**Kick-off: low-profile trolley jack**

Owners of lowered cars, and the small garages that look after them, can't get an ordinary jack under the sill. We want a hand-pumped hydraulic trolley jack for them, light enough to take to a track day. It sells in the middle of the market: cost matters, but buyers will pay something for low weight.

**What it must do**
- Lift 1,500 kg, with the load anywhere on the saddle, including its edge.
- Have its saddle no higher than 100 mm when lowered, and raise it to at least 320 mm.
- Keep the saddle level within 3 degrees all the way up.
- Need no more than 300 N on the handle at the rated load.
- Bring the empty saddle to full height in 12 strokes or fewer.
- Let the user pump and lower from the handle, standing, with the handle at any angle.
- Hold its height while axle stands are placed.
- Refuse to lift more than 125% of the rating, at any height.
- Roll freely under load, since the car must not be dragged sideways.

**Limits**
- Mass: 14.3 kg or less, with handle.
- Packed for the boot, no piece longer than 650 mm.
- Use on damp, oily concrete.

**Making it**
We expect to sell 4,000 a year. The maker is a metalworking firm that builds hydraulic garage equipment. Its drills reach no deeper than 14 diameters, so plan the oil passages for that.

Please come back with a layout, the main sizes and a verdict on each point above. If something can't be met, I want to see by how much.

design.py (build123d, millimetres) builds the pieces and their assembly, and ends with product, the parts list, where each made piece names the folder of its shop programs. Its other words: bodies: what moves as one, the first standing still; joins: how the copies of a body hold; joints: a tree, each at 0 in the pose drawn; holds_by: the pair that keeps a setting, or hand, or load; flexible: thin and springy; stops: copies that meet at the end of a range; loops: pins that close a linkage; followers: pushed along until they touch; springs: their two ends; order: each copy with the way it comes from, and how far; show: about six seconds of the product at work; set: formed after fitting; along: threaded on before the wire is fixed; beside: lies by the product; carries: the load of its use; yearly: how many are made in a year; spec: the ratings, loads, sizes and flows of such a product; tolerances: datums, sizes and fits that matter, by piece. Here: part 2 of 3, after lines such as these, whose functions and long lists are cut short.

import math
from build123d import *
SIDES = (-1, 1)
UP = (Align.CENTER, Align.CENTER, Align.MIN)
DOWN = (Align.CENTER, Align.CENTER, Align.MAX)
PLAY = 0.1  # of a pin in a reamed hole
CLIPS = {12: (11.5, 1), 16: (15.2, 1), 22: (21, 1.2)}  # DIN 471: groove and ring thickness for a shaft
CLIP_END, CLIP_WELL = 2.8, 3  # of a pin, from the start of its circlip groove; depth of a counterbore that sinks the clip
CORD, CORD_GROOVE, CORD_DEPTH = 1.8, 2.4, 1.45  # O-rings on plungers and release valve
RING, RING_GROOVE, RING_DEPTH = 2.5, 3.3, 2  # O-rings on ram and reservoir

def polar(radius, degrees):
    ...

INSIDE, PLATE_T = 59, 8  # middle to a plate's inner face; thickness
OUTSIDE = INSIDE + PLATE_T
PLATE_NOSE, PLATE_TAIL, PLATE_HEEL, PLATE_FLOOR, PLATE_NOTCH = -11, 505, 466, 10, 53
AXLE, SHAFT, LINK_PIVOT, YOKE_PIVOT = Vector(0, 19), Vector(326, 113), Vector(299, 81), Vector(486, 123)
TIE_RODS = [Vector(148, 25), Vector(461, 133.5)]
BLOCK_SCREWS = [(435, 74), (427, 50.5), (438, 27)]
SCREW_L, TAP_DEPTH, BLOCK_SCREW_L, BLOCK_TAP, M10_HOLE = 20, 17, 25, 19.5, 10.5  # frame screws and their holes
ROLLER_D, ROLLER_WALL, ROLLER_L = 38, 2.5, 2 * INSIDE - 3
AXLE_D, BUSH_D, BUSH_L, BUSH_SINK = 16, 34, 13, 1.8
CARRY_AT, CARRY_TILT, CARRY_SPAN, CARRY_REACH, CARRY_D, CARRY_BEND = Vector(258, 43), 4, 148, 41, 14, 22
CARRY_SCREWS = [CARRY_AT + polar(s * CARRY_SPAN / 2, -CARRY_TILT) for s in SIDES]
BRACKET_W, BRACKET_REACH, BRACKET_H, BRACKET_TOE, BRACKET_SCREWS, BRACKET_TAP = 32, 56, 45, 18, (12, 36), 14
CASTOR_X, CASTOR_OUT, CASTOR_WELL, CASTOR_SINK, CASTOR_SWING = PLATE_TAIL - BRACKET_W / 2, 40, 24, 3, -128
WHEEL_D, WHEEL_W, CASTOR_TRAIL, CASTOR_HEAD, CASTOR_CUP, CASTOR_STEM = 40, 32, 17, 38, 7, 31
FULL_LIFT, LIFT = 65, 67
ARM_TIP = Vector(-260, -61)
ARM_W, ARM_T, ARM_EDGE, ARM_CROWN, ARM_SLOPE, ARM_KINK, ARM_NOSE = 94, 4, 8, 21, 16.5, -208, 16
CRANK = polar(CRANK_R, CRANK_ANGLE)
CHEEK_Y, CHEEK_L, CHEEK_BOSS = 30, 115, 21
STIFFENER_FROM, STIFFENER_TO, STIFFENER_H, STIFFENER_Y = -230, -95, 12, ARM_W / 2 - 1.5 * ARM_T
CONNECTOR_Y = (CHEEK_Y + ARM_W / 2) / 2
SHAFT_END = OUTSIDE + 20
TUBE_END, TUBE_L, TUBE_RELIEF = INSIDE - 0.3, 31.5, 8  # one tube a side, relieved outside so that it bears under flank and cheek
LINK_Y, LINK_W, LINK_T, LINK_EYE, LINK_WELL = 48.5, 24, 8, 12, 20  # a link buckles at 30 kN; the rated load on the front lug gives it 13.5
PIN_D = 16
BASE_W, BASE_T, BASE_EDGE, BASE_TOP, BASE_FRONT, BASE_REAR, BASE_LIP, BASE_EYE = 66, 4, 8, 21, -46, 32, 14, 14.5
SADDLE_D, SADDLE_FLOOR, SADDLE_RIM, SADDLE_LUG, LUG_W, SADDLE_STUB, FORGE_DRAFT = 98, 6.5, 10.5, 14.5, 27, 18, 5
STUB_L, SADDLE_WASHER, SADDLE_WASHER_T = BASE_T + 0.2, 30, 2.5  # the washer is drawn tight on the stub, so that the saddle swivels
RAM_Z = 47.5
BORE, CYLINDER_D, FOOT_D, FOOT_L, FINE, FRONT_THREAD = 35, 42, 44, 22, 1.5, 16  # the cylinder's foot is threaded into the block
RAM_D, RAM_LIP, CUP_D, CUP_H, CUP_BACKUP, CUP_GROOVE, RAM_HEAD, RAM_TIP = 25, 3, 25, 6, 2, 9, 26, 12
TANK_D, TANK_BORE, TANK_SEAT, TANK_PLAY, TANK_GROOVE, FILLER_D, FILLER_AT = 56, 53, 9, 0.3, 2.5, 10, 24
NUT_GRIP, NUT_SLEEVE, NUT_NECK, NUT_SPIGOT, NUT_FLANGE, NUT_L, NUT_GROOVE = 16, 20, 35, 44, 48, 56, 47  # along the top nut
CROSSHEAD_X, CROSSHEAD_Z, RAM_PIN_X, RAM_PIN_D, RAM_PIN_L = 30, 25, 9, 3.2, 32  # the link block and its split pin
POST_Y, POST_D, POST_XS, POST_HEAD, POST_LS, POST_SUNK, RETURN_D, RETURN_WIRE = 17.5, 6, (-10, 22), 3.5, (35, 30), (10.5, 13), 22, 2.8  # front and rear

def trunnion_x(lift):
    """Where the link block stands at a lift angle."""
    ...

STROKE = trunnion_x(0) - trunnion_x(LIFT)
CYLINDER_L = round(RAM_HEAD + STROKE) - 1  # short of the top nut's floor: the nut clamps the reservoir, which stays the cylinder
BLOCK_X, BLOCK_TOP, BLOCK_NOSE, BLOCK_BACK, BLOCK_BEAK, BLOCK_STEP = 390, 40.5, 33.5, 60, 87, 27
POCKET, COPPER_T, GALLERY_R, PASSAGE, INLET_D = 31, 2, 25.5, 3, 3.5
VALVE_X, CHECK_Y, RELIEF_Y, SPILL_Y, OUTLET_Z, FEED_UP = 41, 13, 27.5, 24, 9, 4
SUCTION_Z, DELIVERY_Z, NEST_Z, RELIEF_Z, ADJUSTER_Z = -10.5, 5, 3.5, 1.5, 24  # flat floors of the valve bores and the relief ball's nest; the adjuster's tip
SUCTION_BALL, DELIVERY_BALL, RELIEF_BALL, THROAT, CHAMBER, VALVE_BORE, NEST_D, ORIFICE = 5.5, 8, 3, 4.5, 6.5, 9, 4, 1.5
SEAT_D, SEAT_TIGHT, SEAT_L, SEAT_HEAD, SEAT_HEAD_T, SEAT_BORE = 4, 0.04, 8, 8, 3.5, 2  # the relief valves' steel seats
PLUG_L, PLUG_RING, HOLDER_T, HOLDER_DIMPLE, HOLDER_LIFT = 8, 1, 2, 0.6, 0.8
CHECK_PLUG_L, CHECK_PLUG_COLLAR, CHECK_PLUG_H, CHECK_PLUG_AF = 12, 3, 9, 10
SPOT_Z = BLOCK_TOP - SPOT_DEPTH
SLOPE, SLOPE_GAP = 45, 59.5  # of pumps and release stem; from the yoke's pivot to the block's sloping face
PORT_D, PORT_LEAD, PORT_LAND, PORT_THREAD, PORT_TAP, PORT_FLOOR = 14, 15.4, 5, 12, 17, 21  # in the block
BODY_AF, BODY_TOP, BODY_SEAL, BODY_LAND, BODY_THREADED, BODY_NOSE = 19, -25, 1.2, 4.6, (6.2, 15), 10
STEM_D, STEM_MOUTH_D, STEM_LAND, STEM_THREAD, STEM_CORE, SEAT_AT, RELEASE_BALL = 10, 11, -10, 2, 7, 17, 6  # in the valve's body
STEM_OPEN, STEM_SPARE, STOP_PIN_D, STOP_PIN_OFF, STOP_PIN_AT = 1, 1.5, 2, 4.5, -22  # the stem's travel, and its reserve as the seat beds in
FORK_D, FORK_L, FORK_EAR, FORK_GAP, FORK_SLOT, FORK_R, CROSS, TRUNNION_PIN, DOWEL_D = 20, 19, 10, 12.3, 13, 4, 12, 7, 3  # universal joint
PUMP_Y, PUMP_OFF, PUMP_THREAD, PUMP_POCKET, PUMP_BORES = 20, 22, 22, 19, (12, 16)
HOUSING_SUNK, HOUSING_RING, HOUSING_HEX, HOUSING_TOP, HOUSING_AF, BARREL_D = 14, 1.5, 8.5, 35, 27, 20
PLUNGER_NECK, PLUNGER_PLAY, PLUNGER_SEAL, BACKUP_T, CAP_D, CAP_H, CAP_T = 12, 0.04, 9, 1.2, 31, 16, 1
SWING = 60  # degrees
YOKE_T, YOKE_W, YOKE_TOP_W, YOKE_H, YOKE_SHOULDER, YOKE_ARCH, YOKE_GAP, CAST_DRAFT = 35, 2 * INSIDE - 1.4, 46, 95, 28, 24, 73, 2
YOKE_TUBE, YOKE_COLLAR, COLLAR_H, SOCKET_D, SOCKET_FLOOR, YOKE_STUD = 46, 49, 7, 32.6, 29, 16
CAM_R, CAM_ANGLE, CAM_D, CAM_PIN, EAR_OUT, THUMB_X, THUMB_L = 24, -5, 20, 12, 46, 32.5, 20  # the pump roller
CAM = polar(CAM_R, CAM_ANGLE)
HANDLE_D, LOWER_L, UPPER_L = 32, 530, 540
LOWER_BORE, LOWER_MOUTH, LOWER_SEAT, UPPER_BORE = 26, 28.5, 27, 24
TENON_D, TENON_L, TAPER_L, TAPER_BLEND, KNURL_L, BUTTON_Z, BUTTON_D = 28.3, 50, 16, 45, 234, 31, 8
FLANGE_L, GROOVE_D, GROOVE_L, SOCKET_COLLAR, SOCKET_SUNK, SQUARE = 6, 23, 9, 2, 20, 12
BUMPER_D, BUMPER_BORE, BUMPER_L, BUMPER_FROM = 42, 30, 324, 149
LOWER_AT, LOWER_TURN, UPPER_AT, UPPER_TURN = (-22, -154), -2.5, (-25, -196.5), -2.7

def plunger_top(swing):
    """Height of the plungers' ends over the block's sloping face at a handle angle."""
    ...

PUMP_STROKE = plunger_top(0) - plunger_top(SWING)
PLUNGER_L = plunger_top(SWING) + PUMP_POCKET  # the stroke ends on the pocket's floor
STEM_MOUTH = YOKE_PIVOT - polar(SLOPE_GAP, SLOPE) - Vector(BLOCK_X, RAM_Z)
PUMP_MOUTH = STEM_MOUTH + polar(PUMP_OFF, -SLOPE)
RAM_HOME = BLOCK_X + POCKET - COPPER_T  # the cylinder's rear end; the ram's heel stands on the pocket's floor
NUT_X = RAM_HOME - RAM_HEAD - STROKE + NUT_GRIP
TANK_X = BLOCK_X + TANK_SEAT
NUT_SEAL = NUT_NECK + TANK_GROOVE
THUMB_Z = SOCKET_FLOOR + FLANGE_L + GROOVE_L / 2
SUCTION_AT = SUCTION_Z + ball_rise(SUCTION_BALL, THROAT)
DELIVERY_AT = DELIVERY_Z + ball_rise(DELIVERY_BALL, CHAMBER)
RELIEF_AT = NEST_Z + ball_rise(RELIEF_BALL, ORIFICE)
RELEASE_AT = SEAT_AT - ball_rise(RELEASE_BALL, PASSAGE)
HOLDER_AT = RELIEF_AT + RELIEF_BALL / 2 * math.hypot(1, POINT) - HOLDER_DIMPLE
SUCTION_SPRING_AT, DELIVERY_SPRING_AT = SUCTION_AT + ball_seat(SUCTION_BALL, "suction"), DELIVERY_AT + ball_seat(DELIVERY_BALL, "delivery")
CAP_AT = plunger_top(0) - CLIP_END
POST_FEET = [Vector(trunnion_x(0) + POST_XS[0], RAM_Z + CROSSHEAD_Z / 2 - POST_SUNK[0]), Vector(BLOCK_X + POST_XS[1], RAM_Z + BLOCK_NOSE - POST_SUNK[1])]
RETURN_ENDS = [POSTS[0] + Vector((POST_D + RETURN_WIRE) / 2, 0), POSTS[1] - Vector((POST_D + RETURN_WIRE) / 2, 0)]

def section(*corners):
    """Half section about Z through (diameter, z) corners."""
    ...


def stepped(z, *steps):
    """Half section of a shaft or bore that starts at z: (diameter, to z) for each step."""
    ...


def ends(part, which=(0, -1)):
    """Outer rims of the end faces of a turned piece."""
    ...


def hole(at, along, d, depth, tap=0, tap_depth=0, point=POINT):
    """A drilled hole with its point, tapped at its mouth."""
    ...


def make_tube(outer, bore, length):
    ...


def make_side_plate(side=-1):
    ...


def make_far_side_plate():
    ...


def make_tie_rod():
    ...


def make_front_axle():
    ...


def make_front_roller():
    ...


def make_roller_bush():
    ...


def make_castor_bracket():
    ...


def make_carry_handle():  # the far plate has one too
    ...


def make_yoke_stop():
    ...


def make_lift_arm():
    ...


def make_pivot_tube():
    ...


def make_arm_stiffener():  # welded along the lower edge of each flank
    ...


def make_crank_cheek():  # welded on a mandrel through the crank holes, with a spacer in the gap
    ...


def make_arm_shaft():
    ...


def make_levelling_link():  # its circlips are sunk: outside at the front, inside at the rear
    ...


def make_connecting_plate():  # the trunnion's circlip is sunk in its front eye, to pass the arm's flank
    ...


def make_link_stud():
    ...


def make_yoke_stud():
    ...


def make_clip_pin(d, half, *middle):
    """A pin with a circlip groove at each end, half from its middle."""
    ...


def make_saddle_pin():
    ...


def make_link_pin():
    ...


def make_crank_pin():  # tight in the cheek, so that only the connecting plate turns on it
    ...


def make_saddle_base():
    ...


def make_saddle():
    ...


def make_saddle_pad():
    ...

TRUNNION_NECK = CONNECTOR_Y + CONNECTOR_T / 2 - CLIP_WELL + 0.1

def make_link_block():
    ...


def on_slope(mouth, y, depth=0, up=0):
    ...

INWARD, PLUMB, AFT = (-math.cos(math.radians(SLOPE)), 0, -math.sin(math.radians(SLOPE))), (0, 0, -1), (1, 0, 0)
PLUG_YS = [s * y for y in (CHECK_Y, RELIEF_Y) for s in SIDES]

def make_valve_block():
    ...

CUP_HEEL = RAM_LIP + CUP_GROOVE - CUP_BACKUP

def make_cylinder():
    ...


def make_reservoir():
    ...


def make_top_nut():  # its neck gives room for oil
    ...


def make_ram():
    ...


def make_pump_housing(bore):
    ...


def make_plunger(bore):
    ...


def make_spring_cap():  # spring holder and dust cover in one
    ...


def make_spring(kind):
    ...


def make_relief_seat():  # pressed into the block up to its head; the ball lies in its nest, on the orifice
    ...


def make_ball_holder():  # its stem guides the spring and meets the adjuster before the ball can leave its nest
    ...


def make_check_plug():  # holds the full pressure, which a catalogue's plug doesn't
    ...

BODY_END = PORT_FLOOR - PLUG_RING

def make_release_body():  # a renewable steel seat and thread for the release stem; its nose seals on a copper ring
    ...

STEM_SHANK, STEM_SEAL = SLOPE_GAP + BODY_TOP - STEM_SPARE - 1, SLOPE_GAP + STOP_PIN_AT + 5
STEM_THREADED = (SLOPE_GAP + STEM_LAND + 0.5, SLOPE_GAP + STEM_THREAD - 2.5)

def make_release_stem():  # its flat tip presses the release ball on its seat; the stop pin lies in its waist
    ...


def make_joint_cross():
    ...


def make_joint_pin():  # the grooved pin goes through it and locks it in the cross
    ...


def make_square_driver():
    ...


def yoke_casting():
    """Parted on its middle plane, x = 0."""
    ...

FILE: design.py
def make_yoke():
    with BuildPart() as yoke:
        add(yoke_casting())
        revolve(stepped(0, (FORK_D + 0.6, SOCKET_FLOOR), (SOCKET_D, YOKE_H + 1)), Axis.Z, mode=Mode.SUBTRACT)
        with BuildSketch(Plane.XZ):
            Circle(YOKE_STUD / 2)
            with Locations(CAM):
                Circle(CAM_PIN / 2)
        extrude(amount=YOKE_W, both=True, mode=Mode.SUBTRACT)
        with BuildSketch(Plane.YZ.shift_origin((0, 0, THUMB_Z))):
            Circle(8 / 2)
        extrude(amount=THUMB_X, mode=Mode.SUBTRACT)
    return yoke.part

def make_pump_roller():
    with BuildPart() as roller:
        Cylinder(CAM_D / 2, YOKE_GAP)
        chamfer(ends(roller), 0.5)
        Hole((CAM_PIN + 2 * PLAY) / 2)
    return roller.part


def make_roller_pin():
    return make_clip_pin(CAM_PIN, EAR_OUT + 0.3)


LOWER_HOLE = ((HANDLE_D / 2, 0, LOWER_L - TENON_L + BUTTON_Z), (-1, 0, 0), BUTTON_D + 0.5, 4)
UPPER_HOLE = ((TENON_D / 2, 0, BUTTON_Z), (-1, 0, 0), BUTTON_D + 0.3, 4)


def make_lower_handle():
    with BuildPart() as tube:
        Cylinder(HANDLE_D / 2, LOWER_L, align=UP)
        chamfer(ends(tube), 0.5)
        revolve(stepped(0, (LOWER_SEAT, SOCKET_SUNK + 1), (LOWER_BORE, LOWER_L - TENON_L), (LOWER_MOUTH, LOWER_L)), Axis.Z, mode=Mode.SUBTRACT)
        add(hole(*LOWER_HOLE), mode=Mode.SUBTRACT)
    return tube.part


def make_handle_socket():  # its spigot is knurled and pressed into the tube; drawn smooth
    neck = FLANGE_L + GROOVE_L + SOCKET_COLLAR
    with BuildPart() as socket:
        revolve(stepped(0, (HANDLE_D - 1, FLANGE_L), (GROOVE_D, FLANGE_L + GROOVE_L), (HANDLE_D - 3, neck), (LOWER_SEAT + 0.06, neck + SOCKET_SUNK)), Axis.Z)
        chamfer(ends(socket), 1)
        Box(SQUARE + 0.5, SQUARE + 0.5, neck + SOCKET_SUNK, align=UP, mode=Mode.SUBTRACT)
        Cone(10.5, 6, 4.5, align=UP, mode=Mode.SUBTRACT)
    return socket.part


def make_upper_handle():  # knurled over its last KNURL_L; drawn smooth
    with BuildPart() as tube:  # the reduced end is turned from a thick tube, not swaged
        revolve(section((UPPER_BORE, 0), (TENON_D, 0), (TENON_D, TENON_L + 1), (HANDLE_D, TENON_L + TAPER_L), (HANDLE_D, UPPER_L), (UPPER_BORE, UPPER_L)), Axis.Z)
        fillet(tube.edges().filter_by(GeomType.CIRCLE).filter_by_position(Axis.Z, TENON_L, TENON_L + TAPER_L + 1), TAPER_BLEND)
        chamfer(ends(tube), 0.5)
        Cone(UPPER_BORE / 2 + 1, UPPER_BORE / 2, 8, align=UP, mode=Mode.SUBTRACT)
        add(hole(*UPPER_HOLE), mode=Mode.SUBTRACT)
    return tube.part


def make_bumper():
    return make_tube(BUMPER_D, BUMPER_BORE, BUMPER_L)


# ---- Bought parts
def make_button_screw(d, length):  # ISO 7380
    head, high = 1.75 * d, 0.55 * d
    with BuildPart() as screw:
        with BuildSketch(Plane.XZ):
            with BuildLine():
                Polyline((0.35 * d, high), (0, high), (0, -length), (d / 2 - 0.6, -length), (d / 2, 0.6 - length), (d / 2, 0), (head / 2, 0), (head / 2, 0.15 * high))
                RadiusArc((head / 2, 0.15 * high), (0.35 * d, high), -d)
            make_face()
        revolve(axis=Axis.Z)
        with BuildSketch(Plane.XY.offset(high)):
            RegularPolygon({6: 4, 8: 5, 10: 6}[d] / 2, 6, major_radius=False)
        extrude(amount=-0.6 * high, mode=Mode.SUBTRACT)
    return screw.part


def make_countersunk_screw(d, length):  # ISO 10642
    with BuildPart() as screw:
        revolve(section((0, 0), (2.24 * d, 0), (d, -0.62 * d), (d, -length), (0, -length)), Axis.Z)
        with BuildSketch():
            RegularPolygon(d / 3, 6, major_radius=False)
        extrude(amount=-0.4 * d, mode=Mode.SUBTRACT)
    return screw.part


def make_lock_nut(d, flats, hexagon, high):  # DIN 985
    with BuildPart() as nut:
        with BuildSketch():
            RegularPolygon(flats / 2, 6, major_radius=False)
        extrude(amount=high)
        revolve(section((d, 0), (flats, 0), (1.2 * flats, 0.08 * flats), (1.2 * flats, hexagon - 0.08 * flats), (0.94 * flats, hexagon), (0.94 * flats, high - 1.5), (0.8 * flats, high), (d, high)), Axis.Z, mode=Mode.INTERSECT)
    return nut.part


def make_circlip(d):  # DIN 471
    inner, thick = CLIPS[d][0] / 2, CLIPS[d][1]
    with BuildPart() as clip:
        with BuildSketch():
            with Locations((0, 0.4)):
                Circle(inner + 1.7)
            with Locations((0, -inner - 0.7)):
                RectangleRounded(9, 4.4, 1)
            Circle(inner, mode=Mode.SUBTRACT)
            Rectangle(2.6, d, align=(Align.CENTER, Align.MAX), mode=Mode.SUBTRACT)
            with Locations((-2.9, -inner - 1.2), (2.9, -inner - 1.2)):
                Circle(0.85, mode=Mode.SUBTRACT)
        extrude(amount=thick)
    return clip.part


def make_split_pin():  # ISO 1234, its legs bent apart under the link block; z = 0 is the foot of its eye
    wire, gap = RAM_PIN_D - 0.4, 0.03
    knee, x, z = CROSSHEAD_Z + 0.6 * wire, 0.38 * wire, 0.94 * wire
    tail = polar(RAM_PIN_L - knee, -30)
    with BuildPart() as pin:
        with BuildSketch() as half_round:
            Circle(wire / 2)
            split(bisect_by=Plane.YZ.offset(gap))
        with BuildLine(Plane.XZ) as leg:
            FilletPolyline((gap, 0), (gap, -knee), (tail.X, tail.Y - knee), radius=wire)
        sweep(half_round.sketch, leg.line)
        mirror(about=Plane.YZ)
        with BuildLine(Plane.XZ) as eye:
            foot = TangentArc((gap, 0), (x, z), tangent=(0, 1))
            loop = TangentArc((x, z), (-x, z), tangent=foot % 1)
            TangentArc((-x, z), (-gap, 0), tangent=loop % 1)
        sweep(half_round.sketch, eye.line)
    return pin.part


def make_plug(d, length, collar=0):  # DIN 908 screw plug, or a set screw without the collar
    with BuildPart() as plug:
        Cylinder(d / 2, length, align=DOWN)
        if collar:
            Cylinder(d / 2 + 2, collar, align=UP)
        with BuildSketch(Plane.XY.offset(collar)):
            RegularPolygon(d / 4, 6, major_radius=False)
        extrude(amount=-3.5, mode=Mode.SUBTRACT)
    return plug.part


def make_o_ring(bore, cord=CORD):
    return Torus((bore + cord) / 2, cord / 2)


def make_backup_ring(bore, depth=CORD_DEPTH, thickness=BACKUP_T):
    with BuildPart() as ring:
        add(make_tube(bore, bore - 2 * depth, thickness))
        Box(bore, 0.3, 2 * thickness, align=(Align.MIN, Align.CENTER, Align.CENTER), mode=Mode.SUBTRACT)
    return ring.part


def make_u_cup():
    middle = (CUP_D + BORE) / 2
    with BuildPart() as cup:
        revolve(section((CUP_D + 0.4, 0), (BORE - 0.4, 0), (BORE + 1, CUP_H - 1), (BORE - 1, CUP_H), (middle + 2, CUP_H), (middle, CUP_H - 3),
                        (middle - 2, CUP_H), (CUP_D + 1, CUP_H), (CUP_D - 0.8, CUP_H - 1)), Axis.Z)
    return cup.part


def make_filler_plug():  # z = 0 is the reservoir's outside
    with BuildPart() as plug:
        revolve(section((0, 3), (FILLER_D + 5, 3), (FILLER_D + 5, 0), (FILLER_D + 0.6, 0), (FILLER_D + 0.6, -2.2), (FILLER_D + 1.6, -2.2), (FILLER_D - 1, -5), (0, -5)), Axis.Z)
        fillet(ends(plug, [-1]), 1.5)
    return plug.part


def make_spring_post(length):  # DIN 1469 grooved pin with a neck for the spring's hook
    with BuildPart() as post:
        revolve(stepped(0, (POST_D, length - POST_HEAD - 1.5), (POST_D - 1.6, length - POST_HEAD + 1.5), (POST_D, length)), Axis.Z)
    return post.part


def make_thumb_screw():
    with BuildPart() as screw:
        revolve(stepped(-THUMB_L, (8, 0), (30, 6)), Axis.Z)
        chamfer(ends(screw), 0.6)
    return screw.part


def make_snap_button():
    seat = math.sqrt(UPPER_BORE**2 - 10**2) / 2 - 0.05  # the leaf's edges bear on the bore
    with BuildPart() as button:
        with BuildSketch(Plane.XZ):
            with BuildLine():
                FilletPolyline((seat - 0.3, -6), (seat - 0.3, 6), (2.4, 42), (-2.4, 42), (0.3 - seat, 6), (0.3 - seat, -6), radius=1.8)
            trace(line_width=0.6)
        extrude(amount=5, both=True)
        with BuildSketch(Plane.YZ.offset(seat)):
            Circle(BUTTON_D / 2)
        extrude(amount=TENON_D / 2 + 6 - seat)
        fillet(button.faces().sort_by(Axis.X)[-1].edges(), 0.4 * BUTTON_D)
    return button.part


def make_castor_head():
    with BuildPart() as head:
        Cylinder(CASTOR_HEAD / 2, CASTOR_CUP, align=DOWN)
        fillet(ends(head, [-1]), 5)
        revolve(stepped(-CASTOR_CUP - 4.4, (17, -CASTOR_CUP - 2.4), (12, 0), (10, CASTOR_STEM)), Axis.Z)
        chamfer(ends(head, [-1]), 1)
    return head.part


CASTOR_AXLE = (CASTOR_TRAIL, 0, WHEEL_D / 2 - PLATE_NOTCH)

def make_castor_fork():
    top, legs = -CASTOR_CUP - 0.2, WHEEL_W + 8
    with BuildPart() as castor:
        with BuildSketch(Plane.XZ):
            with Locations((-2, top - 4)):
                Rectangle(CASTOR_HEAD - 8, 8)
            with Locations((CASTOR_AXLE[0], CASTOR_AXLE[2])):
                Circle(8)
            make_hull()
        extrude(amount=legs / 2, both=True)
        with Locations((0, 0, top)):
            Cone(CASTOR_HEAD / 2 - 5, CASTOR_HEAD / 2, 20, align=DOWN)
            Hole(6.1)
        with Locations((0, 0, top - 2)):
            Box(100, legs - 4, 50, align=DOWN, mode=Mode.SUBTRACT)
        bolt = Plane.XZ.shift_origin(CASTOR_AXLE)
        with BuildSketch(bolt.offset(legs / 2), bolt.offset(-legs / 2 - 5)):  # the axle's nut and head
            RegularPolygon(6.5, 6, major_radius=False)
        extrude(amount=5)
        with BuildSketch(bolt.offset(-legs / 2)):
            Circle(4)
        extrude(amount=legs + 10)
    return castor.part


def make_castor_wheel():
    with BuildPart() as wheel:
        with Locations(Location(CASTOR_AXLE, (90, 0, 0))):
            Cylinder(WHEEL_D / 2, WHEEL_W)
            fillet(wheel.edges().filter_by(GeomType.CIRCLE), 2.5)
            Cylinder(7, WHEEL_W + 3.6)
            Cylinder(4.1, WHEEL_W + 4, mode=Mode.SUBTRACT)
    return wheel.part


def place(p, y=0):
    """A point (x, z) of the side view, at y."""
    x, z = tuple(p)[:2]
    return x, y, z


def flat(p, y=0, turn=0):
    """For a piece drawn in XY that stands in the side view; its Z points to -y."""
    return Location(place(p, y), (90, 0, turn))


def outward(p, y):
    """On both sides, near one first, with Z pointing away from the middle."""
    return [Location(place(p, s * y), (-90 * s, 0, 0)) for s in SIDES]


def inward(p, y):
    return [Location(place(p, s * y), (90 * s, 0, 0)) for s in SIDES]


def forward(x):
    """On the ram's axis, with Z pointing forward and X up."""
    return Location((x, 0, RAM_Z), (0, -90, 0))


def in_block(x, y, z):
    return Pos(BLOCK_X + x, y, RAM_Z + z)


def on_pump(s, height):
    return in_block(*on_slope(PUMP_MOUTH, s * PUMP_Y, -height)) * Rot(0, 90 - SLOPE, 0)


def heading(v):
    return math.degrees(math.atan2(v.Y, v.X))


SADDLE_PIN, LINK_PIN, CRANK_PIN, CAM_AXLE = SHAFT + ARM_TIP, LINK_PIVOT + ARM_TIP, SHAFT + CRANK, YOKE_PIVOT + CAM
TRUNNION, SADDLE_AT = Vector(trunnion_x(0), RAM_Z), SADDLE_PIN + Vector(0, BASE_TOP)
CASTORS = [Location((CASTOR_X, s * (OUTSIDE + CASTOR_OUT), PLATE_NOTCH), (0, 0, CASTOR_SWING)) for s in SIDES]

if __name__ == "__main__":
    m6, m10, m8 = make_button_screw(6, SCREW_L), make_button_screw(10, SCREW_L), make_button_screw(8, SCREW_L)
    clip12, clip22, washer16 = make_circlip(12), make_circlip(22), make_tube(30, 17, 3)
    yoke_at, tip = Pos(place(YOKE_PIVOT)), plunger_top(0) - PLUNGER_L
    stem_at = yoke_at * Rot(0, 270 - SLOPE, 0)
    port_at, under_saddle = stem_at * Pos(0, 0, SLOPE_GAP), Location(place(SADDLE_AT - Vector(0, STUB_L)), (180, 0, 0))
    lower = Location((*LOWER_AT, BUMPER_D / 2), (0, 0, LOWER_TURN)) * Rot(0, 90, 0) * Rot(0, 0, -85)
    upper = Location((*UPPER_AT, HANDLE_D / 2), (0, 0, UPPER_TURN)) * Rot(0, 90, 0) * Rot(0, 0, -107)
    small, large = PUMP_BORES
    assembly = Compound(children=[
        flat((0, 0), -INSIDE) * make_side_plate(),  # Side plate-1
        flat((0, 0), OUTSIDE) * make_far_side_plate(),  # Far side plate-1
        *[flat(p) * make_tie_rod() for p in TIE_RODS],  # Tie rod
        *[at * make_yoke_stop() for at in inward(TIE_RODS[1], INSIDE)],  # Yoke stop
        flat(AXLE) * make_front_axle(),  # Front axle-1
        flat(AXLE) * make_front_roller(),  # Front roller-1
        *[at * make_roller_bush() for at in inward(AXLE, ROLLER_L / 2 - BUSH_SINK)],  # Roller bush
        *[at * washer16 for at in outward(SHAFT, OUTSIDE) + inward(AXLE, INSIDE - 0.1)],  # Washer M16
        *[at * make_lock_nut(16, 24, 11, 16) for at in outward(SHAFT, OUTSIDE + 3)],  # Lock nut M16
        *[at * m10 for at in outward(AXLE, OUTSIDE)],  # Screw M10
        *[at * make_button_screw(10, BLOCK_SCREW_L) for p in BLOCK_SCREWS for at in outward(p, OUTSIDE)],  # Block screw
        *[at * m6 for p in TIE_RODS for at in outward(p, OUTSIDE)],  # Screw M6
        *[at * make_countersunk_screw(6, SCREW_L) for p in CARRY_SCREWS for at in inward(p, INSIDE)],  # Carry screw
        *[at * make_button_screw(8, 12) for p in (LINK_PIVOT, YOKE_PIVOT) for at in outward(p, OUTSIDE + 1.6)],  # Stud screw
        *[at * m8 for h in BRACKET_SCREWS for at in inward((CASTOR_X, PLATE_NOTCH + h), INSIDE)],  # Bracket screw
        *[at * make_tube(16, 8.4, 1.6) for p in (LINK_PIVOT, YOKE_PIVOT) for at in outward(p, OUTSIDE)],  # Washer M8
        *[at * Rot(0, 0, s * CARRY_TILT) * make_carry_handle() for s, at in zip(SIDES, outward(CARRY_AT, OUTSIDE))],  # Carry handle
        *[Location((CASTOR_X, s * OUTSIDE, PLATE_NOTCH), (0, 0, 90 - 90 * s)) * make_castor_bracket() for s in SIDES],  # Castor bracket
        *[at * make_castor_head() for at in CASTORS],  # Castor head
        *[at * make_castor_fork() for at in CASTORS],  # Castor fork
        *[at * make_castor_wheel() for at in CASTORS],  # Castor wheel
        *[at * Pos(0, 0, BRACKET_TOE - CASTOR_SINK) * make_tube(20, 10.5, 2) for at in CASTORS],  # Washer M10
        *[at * Pos(0, 0, BRACKET_TOE - CASTOR_SINK + 2) * make_lock_nut(10, 17, 6.5, 10) for at in CASTORS],  # Lock nut M10
        flat(SHAFT) * make_arm_shaft(),  # Arm shaft-1
        Pos(place(SHAFT)) * make_lift_arm(),  # Lift arm-1
        *[Pos(place(SHAFT, s * STIFFENER_Y)) * make_arm_stiffener() for s in SIDES],  # Arm stiffener
        *[at * make_pivot_tube() for at in inward(SHAFT, TUBE_END)],  # Pivot tube
        *[flat(SHAFT, s * (CHEEK_Y + ARM_T / 2)) * make_crank_cheek() for s in SIDES],  # Crank cheek
        *[at * make_crank_pin() for at in outward(CRANK_PIN, CHEEK_Y)],  # Crank pin
        *[flat(TRUNNION, s * CONNECTOR_Y, heading(CRANK_PIN - TRUNNION)) * Rot(90 + 90 * s, 0, 0) * make_connecting_plate() for s in SIDES],  # Connecting plate
        Pos(place(TRUNNION)) * make_link_block(),  # Link block-1
        Pos(TRUNNION.X + RAM_PIN_X, 0, RAM_Z + CROSSHEAD_Z / 2) * make_split_pin(),  # Ram pin-1
        *[flat(LINK_PIN, s * (LINK_Y + LINK_T / 2), heading(-ARM_TIP)) * Rot(90 + 90 * s, 0, 0) * make_levelling_link() for s in SIDES],  # Levelling link
        *[at * make_link_stud() for at in inward(LINK_PIVOT, INSIDE)],  # Link stud
        flat(LINK_PIN) * make_link_pin(),  # Link pin-1
        flat(SADDLE_PIN) * make_saddle_pin(),  # Saddle pin-1
        Pos(place(SADDLE_PIN)) * make_saddle_base(),  # Saddle base-1
        Pos(place(SADDLE_AT)) * make_saddle(),  # Saddle-1
        Pos(place(SADDLE_AT + Vector(0, SADDLE_FLOOR))) * make_saddle_pad(),  # Saddle pad-1
        under_saddle * make_tube(SADDLE_WASHER, 10.5, SADDLE_WASHER_T),  # Saddle washer-1
        under_saddle * Pos(0, 0, SADDLE_WASHER_T) * make_button_screw(10, 12),  # Saddle screw-1
        *[at * clip12 for at in inward(LINK_PIVOT, LINK_Y + CLIP_WELL - 0.05) + outward(LINK_PIN, LINK_Y + LINK_T - CLIP_WELL + 0.25) + outward(CAM_AXLE, EAR_OUT + 0.35)],  # Circlip 12
        *[on_pump(s, CAP_AT) * Rot(0, 0, 90 + 90 * s) * clip12 for s in SIDES],  # Circlip 12
        *[at * make_circlip(PIN_D) for at in outward(SADDLE_PIN, ARM_W / 2 + 0.35)],  # Circlip 16
        *[at * clip22 for at in outward(CRANK_PIN, ARM_W / 2 + 0.25) + outward(TRUNNION, TRUNNION_NECK + 0.05)],  # Circlip 22
        in_block(0, 0, 0) * make_valve_block(),  # Valve block-1
        forward(BLOCK_X + POCKET) * make_tube(BORE + 6, BORE + 0.2, COPPER_T),  # Cylinder seal-1
        forward(RAM_HOME) * make_cylinder(),  # Cylinder-1
        forward(RAM_HOME) * make_ram(),  # Ram-1
        forward(RAM_HOME - CUP_HEEL) * Rot(180, 0, 0) * make_u_cup(),  # U-cup-1
        forward(RAM_HOME - CUP_HEEL) * make_backup_ring(BORE, (BORE - CUP_D) / 2, CUP_BACKUP),  # Ram back-up ring-1
        forward(TANK_X) * make_reservoir(),  # Reservoir-1
        forward(BLOCK_X + TANK_GROOVE + RING_GROOVE / 2) * make_o_ring(TANK_D - 1, RING),  # Reservoir seal-1
        Pos(TANK_X - FILLER_AT, 0, RAM_Z + TANK_D / 2) * make_filler_plug(),  # Filler plug-1
        forward(NUT_X) * make_top_nut(),  # Top nut-1
        forward(NUT_X - NUT_SEAL - RING_GROOVE / 2) * make_o_ring(TANK_BORE - 2 * RING_DEPTH, RING),  # Top nut seal-1
        forward(NUT_X - NUT_GROOVE - RING_GROOVE / 2) * make_o_ring(RAM_D - 1, RING),  # Ram O-ring-1
        *[Pos(place(POST_FEET[0], s * POST_Y)) * make_spring_post(POST_LS[0]) for s in SIDES],  # Front spring post
        *[Pos(place(POST_FEET[1], s * POST_Y)) * make_spring_post(POST_LS[1]) for s in SIDES],  # Spring post
        *[Location(place(RETURN_ENDS[0], s * POST_Y), (0, 90 - heading(RETURN_ENDS[1] - RETURN_ENDS[0]), 0)) * make_spring("return") for s in SIDES],  # Return spring
        *[in_block(VALVE_X, s * CHECK_Y, SUCTION_AT) * Sphere(SUCTION_BALL / 2) for s in SIDES],  # Suction ball
        *[in_block(VALVE_X, s * CHECK_Y, DELIVERY_AT) * Sphere(DELIVERY_BALL / 2) for s in SIDES],  # Delivery ball
        *[in_block(VALVE_X, s * CHECK_Y, SUCTION_SPRING_AT) * make_spring("suction") for s in SIDES],  # Suction spring
        *[in_block(VALVE_X, s * CHECK_Y, DELIVERY_SPRING_AT) * make_spring("delivery") for s in SIDES],  # Delivery spring
        *[in_block(VALVE_X, s * RELIEF_Y, RELIEF_Z) * make_relief_seat() for s in SIDES],  # Relief seat
        *[in_block(VALVE_X, s * RELIEF_Y, RELIEF_AT) * Sphere(RELIEF_BALL / 2) for s in SIDES],  # Relief ball
        *[in_block(VALVE_X, s * RELIEF_Y, HOLDER_AT) * make_ball_holder() for s in SIDES],  # Ball holder
        in_block(VALVE_X, -RELIEF_Y, HOLDER_AT + HOLDER_T) * make_spring("overload"),  # Overload spring-1
        in_block(VALVE_X, RELIEF_Y, HOLDER_AT + HOLDER_T) * make_spring("bypass"),  # Bypass spring-1
        *[in_block(VALVE_X, s * RELIEF_Y, ADJUSTER_Z + 6) * make_plug(10, 6) for s in SIDES],  # Adjuster
        *[in_block(VALVE_X, y, SPOT_Z) * make_tube(14, 10.2, PLUG_RING) for y in PLUG_YS],  # Plug seal
        *[in_block(VALVE_X, s * CHECK_Y, SPOT_Z + PLUG_RING) * make_check_plug() for s in SIDES],  # Check plug
        *[in_block(VALVE_X, s * RELIEF_Y, SPOT_Z + PLUG_RING) * make_plug(10, PLUG_L, 3) for s in SIDES],  # Relief cover
        *[on_pump(s, 0) * make_tube(27, 22.2, HOUSING_RING) for s in SIDES],  # Housing seal
        on_pump(-1, 0) * make_pump_housing(small),  # Small pump housing-1
        on_pump(1, 0) * make_pump_housing(large),  # Large pump housing-1
        on_pump(-1, tip) * make_plunger(small),  # Small plunger-1
        on_pump(1, tip) * make_plunger(large),  # Large plunger-1
        on_pump(-1, tip + PLUNGER_SEAL + CORD_GROOVE / 2) * make_o_ring(small - 3),  # Small O-ring-1
        on_pump(1, tip + PLUNGER_SEAL + CORD_GROOVE / 2) * make_o_ring(large - 3),  # Large O-ring-1
        on_pump(-1, tip + PLUNGER_SEAL + CORD_GROOVE) * make_backup_ring(small),  # Small back-up ring-1
        on_pump(1, tip + PLUNGER_SEAL + CORD_GROOVE) * make_backup_ring(large),  # Large back-up ring-1
        *[on_pump(s, HOUSING_HEX) * make_spring("pump") for s in SIDES],  # Pump spring
        *[on_pump(s, CAP_AT) * make_spring_cap() for s in SIDES],  # Spring cap
        port_at * Pos(0, 0, BODY_END) * make_tube(BODY_NOSE, 6.2, PLUG_RING),  # Release seal-1
        port_at * Rot(0, 0, 90) * make_release_body(),  # Release body-1
        port_at * Pos(0, 0, BODY_SEAL + CORD_GROOVE / 2) * make_o_ring(PORT_D - 3),  # Port O-ring-1
        port_at * Pos(0, 0, RELEASE_AT) * Sphere(RELEASE_BALL / 2),  # Release ball-1
        port_at * Pos(0, STOP_PIN_OFF, STOP_PIN_AT) * Cylinder(STOP_PIN_D / 2, BODY_AF - 1, rotation=(0, 90, 0)),  # Stop pin-1
        stem_at * make_release_stem(),  # Release stem-1
        stem_at * Pos(0, 0, STEM_SEAL + CORD_GROOVE / 2) * make_o_ring(STEM_D - 3),  # Stem O-ring-1
        yoke_at * make_joint_cross(),  # Joint cross-1
        flat(YOKE_PIVOT) * make_joint_pin(),  # Joint pin-1
        yoke_at * Cylinder(DOWEL_D / 2, FORK_D, rotation=(0, 90, 0)),  # Grooved pin-1
        yoke_at * Rot(0, 0, 90) * make_square_driver(),  # Square driver-1
        yoke_at * make_yoke(),  # Yoke-1
        *[at * make_yoke_stud() for at in inward(YOKE_PIVOT, INSIDE)],  # Yoke stud
        flat(CAM_AXLE) * make_pump_roller(),  # Pump roller-1
        flat(CAM_AXLE) * make_roller_pin(),  # Roller pin-1

        yoke_at * Location((THUMB_X, 0, THUMB_Z), (0, 90, 0)) * make_thumb_screw(),  # Thumb screw-1
        lower * Rot(0, 0, 20) * make_handle_socket(),  # Handle socket-1
        lower * Location((0, 0, FLANGE_L + GROOVE_L + SOCKET_COLLAR), (0, 0, 150)) * make_lower_handle(),  # Lower handle-1
        lower * Pos(0, 0, BUMPER_FROM) * make_bumper(),  # Bumper-1
        upper * make_upper_handle(),  # Upper handle-1
        upper * Pos(0, 0, BUTTON_Z) * make_snap_button(),  # Snap button-1
    ])


def copies(name, *numbers):
    return [f"{name}-{n}" for n in numbers]


def pair(name):
    return copies(name, 1, 2)


def thread(male, d, pitch, start, end):
    return {"male": male, "d": d, "pitch": pitch, "from": [0, 0, start], "to": [0, 0, end]}


def made(name, material, finish, *threads):
    return {name: {"folder": name.lower().replace(" ", "_"), "material": material, "finish": finish, **({"threads": threads} if threads else {})}}


def bought(name, what, material, finish, *threads):
    return {name: {"bought": what, "material": material, "finish": finish, **({"threads": threads} if threads else {})}}


def put(names, way=None, travel=0):
    return {"put": [names] if isinstance(names, str) else names, **({"from": way, "travel": travel} if way else {})}


def both(near, far, travel, way=-1):
    """Two steps along y: from outside, or (way = 1) from the middle."""
    return put(near, [0, way, 0], travel), put(far, [0, -way, 0], travel)


def hinge(name, on, moves, at, axis=(0, 1, 0), **more):
    return {"name": name, "type": "hinge", "on": on, "moves": moves, "at": at, "axis": axis, **more}


def pump_point(s, height):
    return tuple(on_pump(s, height).position)


def pump_steps(size, n):
    return [{"group": f"{size} plunger", "steps": [put(f"{size} plunger-1"), put([f"{size} back-up ring-1"], [-1, 0, -1], 15), put(f"{size} O-ring-1", [-1, 0, -1], 15),
                                                   put(f"Spring cap-{n}", OUT, 25), put(f"Circlip 12-{6 + n}", OUT, 5)]},
            put(f"Housing seal-{n}", OUT, 10), put(f"{size} pump housing-1", OUT, 20), put(f"Pump spring-{n}", OUT, 35), put(f"@{size} plunger", OUT, 60)]


def side_steps(n, s):
    return [{"group": f"castor {n}", "steps": [put([f"Castor {part}-{n}" for part in ("head", "fork", "wheel")])]},
            {"group": f"side {n}", "steps": [
                put(PLATES[n - 1]), put([f"Castor bracket-{n}", f"Carry handle-{n}"], [0, s, 0], 10), put(copies("Bracket screw", n, n + 2) + copies("Carry screw", n, n + 2), [0, -s, 0], 25),
                put(f"@castor {n}", BELOW, 35), put(f"Washer M10-{n}", TOP, 20), put(f"Lock nut M10-{n}", TOP, 20)]}]


ALU, S355, FREE, ALLOY, WIRE = "aluminium 6061-T6", "structural steel S355", "free-cutting steel 11SMnPb30", "alloy steel 42CrMo4", "spring steel"
GREY, BLACK, ZINC, DARK, NBR = "#b4b2ae paint", "#1c1c1c anodised", "zinc steel", "blackened steel", "rubber NBR"
PLATES = ["Side plate-1", "Far side plate-1"]
CASTOR = "swivel castor 40 x 32, steel wheel, M10 stem, 700 kg"
TOP, BELOW, FRONT, REAR, OUT = [0, 0, 1], [0, 0, -1], [-1, 0, 0], [1, 0, 0], [-v for v in INWARD]
RATED, PISTON = 14700, math.pi * BORE**2 / 4
LEVERAGE = -ARM_TIP.X * math.radians(0.01) / (trunnion_x(0) - trunnion_x(0.01))  # ram force over load, lowered, where it is greatest
BAR = round(10 * RATED * LEVERAGE / PISTON)
STROKES = 10  # of the handle, to lift the empty saddle

product = {
    "name": "Low-profile trolley jack, 1.5 tonne",
    "yearly": 4000,
    "pieces": {
        **made("Side plate", ALU, BLACK), **made("Far side plate", ALU, BLACK), **made("Castor bracket", ALU, BLACK), **made("Carry handle", ALU, "aluminium"),
        **made("Tie rod", "steel C45", ZINC), **made("Yoke stop", FREE, DARK),
        **made("Front axle", "steel C45", ZINC), **made("Front roller", S355, "chrome"), **made("Roller bush", "sintered bronze", "bronze"),
        **made("Arm shaft", ALLOY, ZINC, *[thread(True, 16, 2, s * (OUTSIDE + 2), s * SHAFT_END) for s in SIDES]),
        **made("Lift arm", S355, GREY), **made("Arm stiffener", S355, GREY), **made("Pivot tube", S355, GREY), **made("Crank cheek", S355, GREY),
        **made("Crank pin", ALLOY, DARK), **made("Connecting plate", ALLOY, DARK), **made("Link block", ALLOY, DARK),
        **made("Levelling link", S355, GREY), **made("Link stud", "steel C45", ZINC), **made("Link pin", ALLOY, GREY), **made("Saddle pin", ALLOY, DARK),
        **made("Saddle base", S355, GREY), **made("Saddle", "steel C45", GREY), **made("Saddle pad", NBR, "#38383a rubber"),
        **made("Valve block", ALU, "aluminium", {"male": False, "d": FOOT_D, "pitch": FINE, "from": [TANK_SEAT, 0, 0], "to": [POCKET - 3, 0, 0]},
               {"male": False, "d": PORT_THREAD, "pitch": 1, "from": on_slope(STEM_MOUTH, 0, PORT_LAND), "to": on_slope(STEM_MOUTH, 0, PORT_TAP)},
               *[{"male": False, "d": PUMP_THREAD, "pitch": FINE, "from": on_slope(PUMP_MOUTH, s * PUMP_Y), "to": on_slope(PUMP_MOUTH, s * PUMP_Y, HOUSING_SUNK + 2.5)} for s in SIDES]),
        **made("Cylinder", ALLOY, "steel", thread(True, FOOT_D, FINE, 0, FOOT_L), thread(True, CYLINDER_D, FINE, CYLINDER_L - FRONT_THREAD, CYLINDER_L)),
        **made("Reservoir", ALU, "aluminium"), **made("Top nut", FREE, ZINC, thread(False, CYLINDER_D, FINE, 0, NUT_GRIP - 4)), **made("Ram", ALLOY, "chrome"),
        **made("Small pump housing", "steel C45", DARK, thread(True, PUMP_THREAD, FINE, -HOUSING_SUNK, HOUSING_RING - 3)), **made("Small plunger", "steel C45", "chrome"),
        **made("Large pump housing", "steel C45", DARK, thread(True, PUMP_THREAD, FINE, -HOUSING_SUNK, HOUSING_RING - 3)), **made("Large plunger", "steel C45", "chrome"),
        **made("Spring cap", "steel DC01", ZINC), **made("Relief seat", "steel C45", "steel"), **made("Ball holder", FREE, "steel"), **made("Check plug", "steel C45", DARK, thread(True, 10, 1, -CHECK_PLUG_L, -2)),
        **made("Pump spring", WIRE, DARK), **made("Return spring", WIRE, DARK), **made("Suction spring", WIRE, "steel"), **made("Delivery spring", WIRE, "steel"),
        **made("Overload spring", WIRE, "steel"), **made("Bypass spring", WIRE, "steel"),
        **made("Release body", "steel C45", DARK, thread(True, PORT_THREAD, 1, *BODY_THREADED), thread(False, 8, 1, STEM_LAND, STEM_THREAD)),
        **made("Release stem", "steel C45", ZINC, thread(True, 8, 1, *STEM_THREADED)), **made("Joint cross", "steel C45", ZINC), **made("Joint pin", "steel C45", ZINC), **made("Square driver", "steel C45", ZINC),
        **made("Yoke", "aluminium A356", GREY), **made("Yoke stud", "steel C45", ZINC), **made("Pump roller", "steel C45", ZINC), **made("Roller pin", ALLOY, ZINC),
        **made("Lower handle", ALU, GREY), **made("Handle socket", ALU, GREY), **made("Upper handle", ALU, GREY), **made("Bumper", "foam", "#262626 rubber"),
        **{name: {"bought": f"ISO7380 {size}", "finish": ZINC} for name, size in (("Screw M10", "M10x20"), ("Screw M6", "M6x20"), ("Stud screw", "M8x12"), ("Bracket screw", "M8x20"),
                                                                                 ("Block screw", "M10x25"), ("Saddle screw", "M10x12"))},
        "Carry screw": {"bought": "ISO10642 M6x20", "finish": ZINC}, **bought("Saddle washer", "large washer ISO7093 M10, 30 x 2.5, 300 HV", "steel", ZINC),
        **{f"Washer M{d}": {"bought": f"ISO7089 M{d}", "finish": ZINC} for d in (16, 10, 8)},
        "Suction ball": {"bought": "BALL 5.5"}, "Delivery ball": {"bought": "BALL 8"}, "Relief ball": {"bought": "BALL 3"}, "Release ball": {"bought": "BALL 6"},
        **{f"{name} O-ring": {"bought": f"ORING {size}", "material": NBR} for name, size in (("Ram", "24x2.5"), ("Small", "9x1.8"), ("Large", "13x1.8"), ("Stem", "7x1.8"), ("Port", "11x1.8"))},
        "Reservoir seal": {"bought": "ORING 55x2.5", "material": NBR}, "Top nut seal": {"bought": "ORING 49x2.5", "material": NBR},
        **bought("Lock nut M16", "nylon-insert lock nut DIN 985 M16", "steel", ZINC, thread(False, 16, 2, 0, 11)),
        **bought("Lock nut M10", "nylon-insert lock nut DIN 985 M10", "steel", ZINC, thread(False, 10, 1.5, 0, 6.5)),
        **{f"Circlip {d}": {"bought": f"shaft circlip DIN 471 {d} x {t}", "material": WIRE, "finish": DARK, "flexible": True} for d, (_, t) in CLIPS.items()},
        "Ram pin": {"bought": "opened split pin ISO1234 3.2 x 32, zinc-plated steel", "material": "mild steel", "finish": ZINC, "set": True},
        **bought("Grooved pin", "centre-grooved pin ISO 8742 3 x 20", "steel", ZINC), **bought("Stop pin", "slotted spring pin ISO 8752 2 x 18", WIRE, DARK),
        **bought("Front spring post", "grooved pin with neck DIN 1469 6 x 35", "steel", ZINC), **bought("Spring post", "grooved pin with neck DIN 1469 6 x 30", "steel", ZINC),
        **bought("Cylinder seal", "flat sealing ring DIN 7603 35 x 41 x 2, copper", "copper", "copper"), **bought("Housing seal", "flat sealing ring DIN 7603 22 x 27 x 1.5, copper", "copper", "copper"),
        **bought("Plug seal", "flat sealing ring DIN 7603 10 x 14 x 1, copper", "copper", "copper"), **bought("Release seal", "flat sealing ring DIN 7603 6 x 10 x 1, copper", "copper", "copper"),
        **bought("Filler plug", "vented rubber filler plug for jacks, for a 10 mm hole; its slit breathes at 0.1 bar", NBR, "black rubber"),
        **bought("U-cup", "U-cup 25 x 35 x 6 for jack rams, polyurethane, used with a back-up ring", "TPU", "blue"),
        "Ram back-up ring": {"bought": "split back-up ring 25 x 35 x 2, nylon", "material": "PA6", "finish": "white plastic", "flexible": True},
        **{f"{size} back-up ring": {"bought": f"split back-up ring, PTFE, for a bore of {d}", "material": "PTFE", "finish": "white plastic", "flexible": True} for size, d in zip(("Small", "Large"), PUMP_BORES)},
        **bought("Relief cover", "screw plug DIN908 M10x1", "steel", ZINC, thread(True, 10, 1, 0, -PLUG_L)),
        **bought("Adjuster", "flat-point set screw DIN 913 M10x1 x 6", "steel", DARK, thread(True, 10, 1, 0, -6)),
        **bought("Thumb screw", "knurled thumb screw M8 x 20, low, head 30 x 6", "steel", ZINC, thread(True, 8, 1.25, 0, -THUMB_L)),
        "Snap button": {"bought": "tube snap button 8 mm, single, for 28 mm tube", "material": WIRE, "finish": ZINC, "flexible": True},
        **bought("Castor head", CASTOR, "steel", ZINC, thread(True, 10, 1.5, 0, CASTOR_STEM)), **bought("Castor fork", CASTOR, "steel", ZINC), **bought("Castor wheel", CASTOR, "steel", ZINC),
    },
    "bodies": {
        "frame": PLATES,
        "arm": ["Lift arm-1", "Saddle pin-1", *pair("Pivot tube"), *pair("Arm stiffener"), *pair("Crank cheek"), *pair("Crank pin"), *pair("Circlip 22"), *pair("Circlip 16")],
        "saddle base": ["Saddle base-1"],
        "saddle": ["Saddle-1", "Saddle pad-1", "Saddle washer-1", "Saddle screw-1"],
        "links": [*pair("Levelling link"), "Link pin-1", *copies("Circlip 12", 3, 4)],
        "connectors": pair("Connecting plate"),
        "ram": ["Ram-1", "U-cup-1", "Ram back-up ring-1", "Link block-1", "Ram pin-1", *pair("Front spring post"), *copies("Circlip 22", 3, 4)],
        "yoke": ["Yoke-1", "Roller pin-1", "Thumb screw-1", *copies("Circlip 12", 5, 6)],
        "pump roller": ["Pump roller-1"],
        # A pump spring stands on its housing, and only its upper end goes with the plunger
        **{f"{size.lower()} plunger": [f"{size} plunger-1", f"{size} O-ring-1", f"{size} back-up ring-1", f"Spring cap-{n}", f"Circlip 12-{6 + n}", f"Pump spring-{n}"] for n, size in ((1, "Small"), (2, "Large"))},
        "stem": ["Release stem-1", "Stem O-ring-1", "Release ball-1"],  # the oil keeps the ball against the stem's tip
        "cross": ["Joint cross-1", "Joint pin-1", "Grooved pin-1"],
        "driver": ["Square driver-1"],
        "front roller": ["Front roller-1", *pair("Roller bush")],
        **{f"{part} {n}": [f"Castor {part}-{n}"] for part in ("fork", "wheel") for n in (1, 2)},
    },
    "joins": [  # frame screws, saddle screw, adjusters and top nut are also set with thread locker, and pivots packed with MoS2 grease
        *[[piece, "Lift arm-1", "weld"] for piece in pair("Pivot tube") + pair("Arm stiffener") + pair("Crank cheek")], *[[f"Crank cheek-{n}", f"Pivot tube-{n}", "weld"] for n in (1, 2)],  # MIG
        ["Handle socket-1", "Lower handle-1", "press"], ["Bumper-1", "Lower handle-1", "press"], ["Snap button-1", "Upper handle-1", "snap"],
        ["Saddle pad-1", "Saddle-1", "press"], *[[seat, "Valve block-1", "press"] for seat in pair("Relief seat")],
        ["U-cup-1", "Ram-1", "press"],  # it is stretched over the ram's lip into a groove
        *[[bush, "Front roller-1", "press"] for bush in pair("Roller bush")], *[[stop, "Tie rod-2", "press"] for stop in pair("Yoke stop")],
        *[[post, "Link block-1", "press"] for post in pair("Front spring post")], *[[post, "Valve block-1", "press"] for post in pair("Spring post")],
        *[[f"Crank pin-{n}", f"Crank cheek-{n}", "press"] for n in (1, 2)], ["Filler plug-1", "Reservoir-1", "press"], ["Stop pin-1", "Release body-1", "press"],
        ["Grooved pin-1", "Joint pin-1", "press"],
    ],
    "joints": [
        hinge("lift", "frame", "arm", place(SHAFT), range=[0, LIFT], holds_by="load"),  # oil, shut in by the delivery and release balls, holds it at any height
        hinge("level", "arm", "saddle base", place(SADDLE_PIN), range=[-LIFT, 0]),
        hinge("links", "frame", "links", place(LINK_PIVOT), range=[0, LIFT]),
        hinge("crank pin", "arm", "connectors", place(CRANK_PIN), range=[-LIFT - 10, 0]),
        {"name": "ram", "type": "slide", "on": "frame", "moves": "ram", "at": place(TRUNNION), "axis": FRONT, "range": [0, STROKE]},
        hinge("swivel", "saddle base", "saddle", place(SADDLE_AT), TOP),
        hinge("pump", "frame", "yoke", place(YOKE_PIVOT), range=[0, SWING]),
        hinge("pump roller", "yoke", "pump roller", place(CAM_AXLE)),
        *[{"name": name, "type": "slide", "on": "frame", "moves": name, "at": pump_point(s, 0), "axis": INWARD, "range": [0, PUMP_STROKE]} for s, name in zip(SIDES, ("small plunger", "large plunger"))],
        # One turn opens it, up to the stop pin. Its thread locks itself too
        {"name": "release", "type": "screw", "on": "frame", "moves": "stem", "at": place(YOKE_PIVOT), "axis": OUT, "pitch": 1, "range": [0, 360 * STEM_OPEN], "holds_by": ["Stem O-ring-1", "Release body-1"]},
        # Both pins of the universal joint are given the range that pumping and twisting ask of them
        hinge("cross", "stem", "cross", place(YOKE_PIVOT), range=[-SWING - 40, SWING + 40]),
        hinge("driver", "cross", "driver", place(YOKE_PIVOT), REAR, range=[-50, 50]),
        hinge("front roller", "frame", "front roller", place(AXLE)),
        *[hinge(f"castor {n}", "frame", f"fork {n}", tuple(at.position), TOP) for n, at in enumerate(CASTORS, 1)],
        *[hinge(f"wheel {n}", f"fork {n}", f"wheel {n}", tuple((at * Pos(CASTOR_AXLE)).position), tuple(polar(1, CASTOR_SWING + 90))) for n, at in enumerate(CASTORS, 1)],
    ],
    "loops": [
        {"between": ["links", "saddle base"], "at": place(LINK_PIN), "axis": [0, 1, 0]},
        {"between": ["connectors", "ram"], "at": place(TRUNNION), "axis": [0, 1, 0]},
        # The driver turns and slides in a round bore of the yoke
        {"between": ["yoke", "driver"], "type": "slot", "at": place(YOKE_PIVOT + Vector(0, YOKE_ARCH + 2)), "axis": [0, 1, 0], "along": TOP},
    ],
    "followers": [{"joint": f"{size.lower()} plunger", "between": [f"{size} plunger-1", "Pump roller-1"], "toward": -1} for size in ("Small", "Large")],
    "stops": [
        {"joint": "lift", "at": 0, "between": ["Ram-1", "Valve block-1"]}, {"joint": "lift", "at": LIFT, "between": ["Ram-1", "Top nut-1"]},
        {"joint": "pump", "at": 0, "between": ["Yoke-1", "Yoke stop-1"]},  # steel sleeves: the handle stops upright, short of the angle at which the forks meet
        {"joint": "pump", "at": SWING, "between": ["Pump roller-1", "Small plunger-1"]},  # both plungers stand on the floors of their pockets
        *[{"joint": f"{size.lower()} plunger", "at": PUMP_STROKE, "between": [f"{size} plunger-1", "Valve block-1"]} for size in ("Small", "Large")],
        {"joint": "release", "at": 0, "between": ["Release ball-1", "Release body-1"]}, {"joint": "release", "at": 360 * STEM_OPEN, "between": ["Release stem-1", "Stop pin-1"]},
    ],
    "springs": [
        *[{"copy": f"Return spring-{n}", "from": ["ram", place(RETURN_ENDS[0], s * POST_Y)], "to": ["frame", place(RETURN_ENDS[1], s * POST_Y)]} for n, s in enumerate(SIDES, 1)],
        *[{"copy": f"Pump spring-{n}", "from": ["frame", pump_point(s, HOUSING_HEX)], "to": [body, pump_point(s, CAP_AT - CAP_T)]} for n, s, body in zip((1, 2), SIDES, ("small plunger", "large plunger"))],
    ],
    # In use the halves are clipped together, and the socket lies on the driver behind the thumb screw's tip
    "beside": ["Lower handle-1", "Handle socket-1", "Bumper-1", "Upper handle-1", "Snap button-1"],
    # Only its fit holds a relief seat against the oil, so the shank is held close
    "tolerances": {"Relief seat": {"features": [{"at": [(SEAT_D + SEAT_TIGHT) / 2, 0, -SEAT_L / 2], "size": "h6", "ra": 0.8}]}},
    "carries": [{"on": ["Saddle pad-1"], "newtons": RATED}],
    "spec": {
        "grams": 14300, "loads": [{"in": "Cylinder-1", "bar": BAR}],
        "work": [{"drive": "ram", "by": "fluid", "out": "lift", "travel": LIFT},
                 {"drive": "pump", "by": "arm", "out": "small plunger", "travel": round(PUMP_STROKE), "newtons": round(BAR / 10 * math.pi * PUMP_BORES[0]**2 / 4)}],
        "flows": [{"of": "oil", "bar": BAR, "in": [RAM_HOME + COPPER_T / 2, CHECK_Y, RAM_Z + OUTLET_Z], "out": [BLOCK_X, 0, RAM_Z + (CYLINDER_D + TANK_BORE) / 4], "open": {"release": 180, "lift": 10}, "shut": {"release": 0, "lift": 10}}],
    },
    "order": [
        {"group": "unit", "steps": [
            put("Valve block-1"), put(pair("Relief seat"), TOP, 50), put(pair("Suction ball") + pair("Relief ball"), TOP, 55), put(pair("Suction spring") + pair("Ball holder"), TOP, 50), put(pair("Delivery ball"), TOP, 45),
            put([*pair("Delivery spring"), "Overload spring-1", "Bypass spring-1"], TOP, 35), put(pair("Adjuster"), TOP, 20),
            put([*copies("Plug seal", 1, 2, 3, 4), *pair("Spring post")], TOP, 18), put([*pair("Check plug"), *pair("Relief cover")], TOP, 16),
            put(["Cylinder seal-1", "Reservoir seal-1"], FRONT, 35), put("Cylinder-1", FRONT, 35),
            {"group": "ram", "steps": [put("Ram-1"), put("Ram back-up ring-1", REAR, 20), put("U-cup-1", REAR, 15)]}, put("@ram", FRONT, 115), put("Reservoir-1", FRONT, 145),
            {"group": "nut", "steps": [put("Top nut-1"), put("Ram O-ring-1", FRONT, 12), put("Top nut seal-1", REAR, 45)]}, put("@nut", FRONT, 75),
            {"group": "release body", "steps": [put("Release body-1"), put("Port O-ring-1", INWARD, 22)]}, put("Release seal-1", OUT, 25), put("@release body", OUT, 25), put("Release ball-1", OUT, 45),
            *pump_steps("Small", 1), *pump_steps("Large", 2),
            {"group": "release", "steps": [
                put("Release stem-1"), put("Stem O-ring-1", INWARD, 30), put("Joint cross-1", OUT, 18), put("Joint pin-1", [0, -1, 0], 22),
                put("Square driver-1", TOP, 22), put("Grooved pin-1", REAR, 24)]},
            put("@release", OUT, 45), put("Stop pin-1", [-1, 0, 1], 22),
            # Here the unit is filled with oil and bled; its relief valves are set under load at the end
            put("Filler plug-1", TOP, 10)]},
        {"group": "yoke", "steps": [
            put("Yoke-1"), *both("Yoke stud-1", "Yoke stud-2", 32, 1), put("Pump roller-1", REAR, 30), put("Roller pin-1", [0, -1, 0], 110),
            *both("Circlip 12-5", "Circlip 12-6", 5), put("Thumb screw-1", REAR, 25)]},
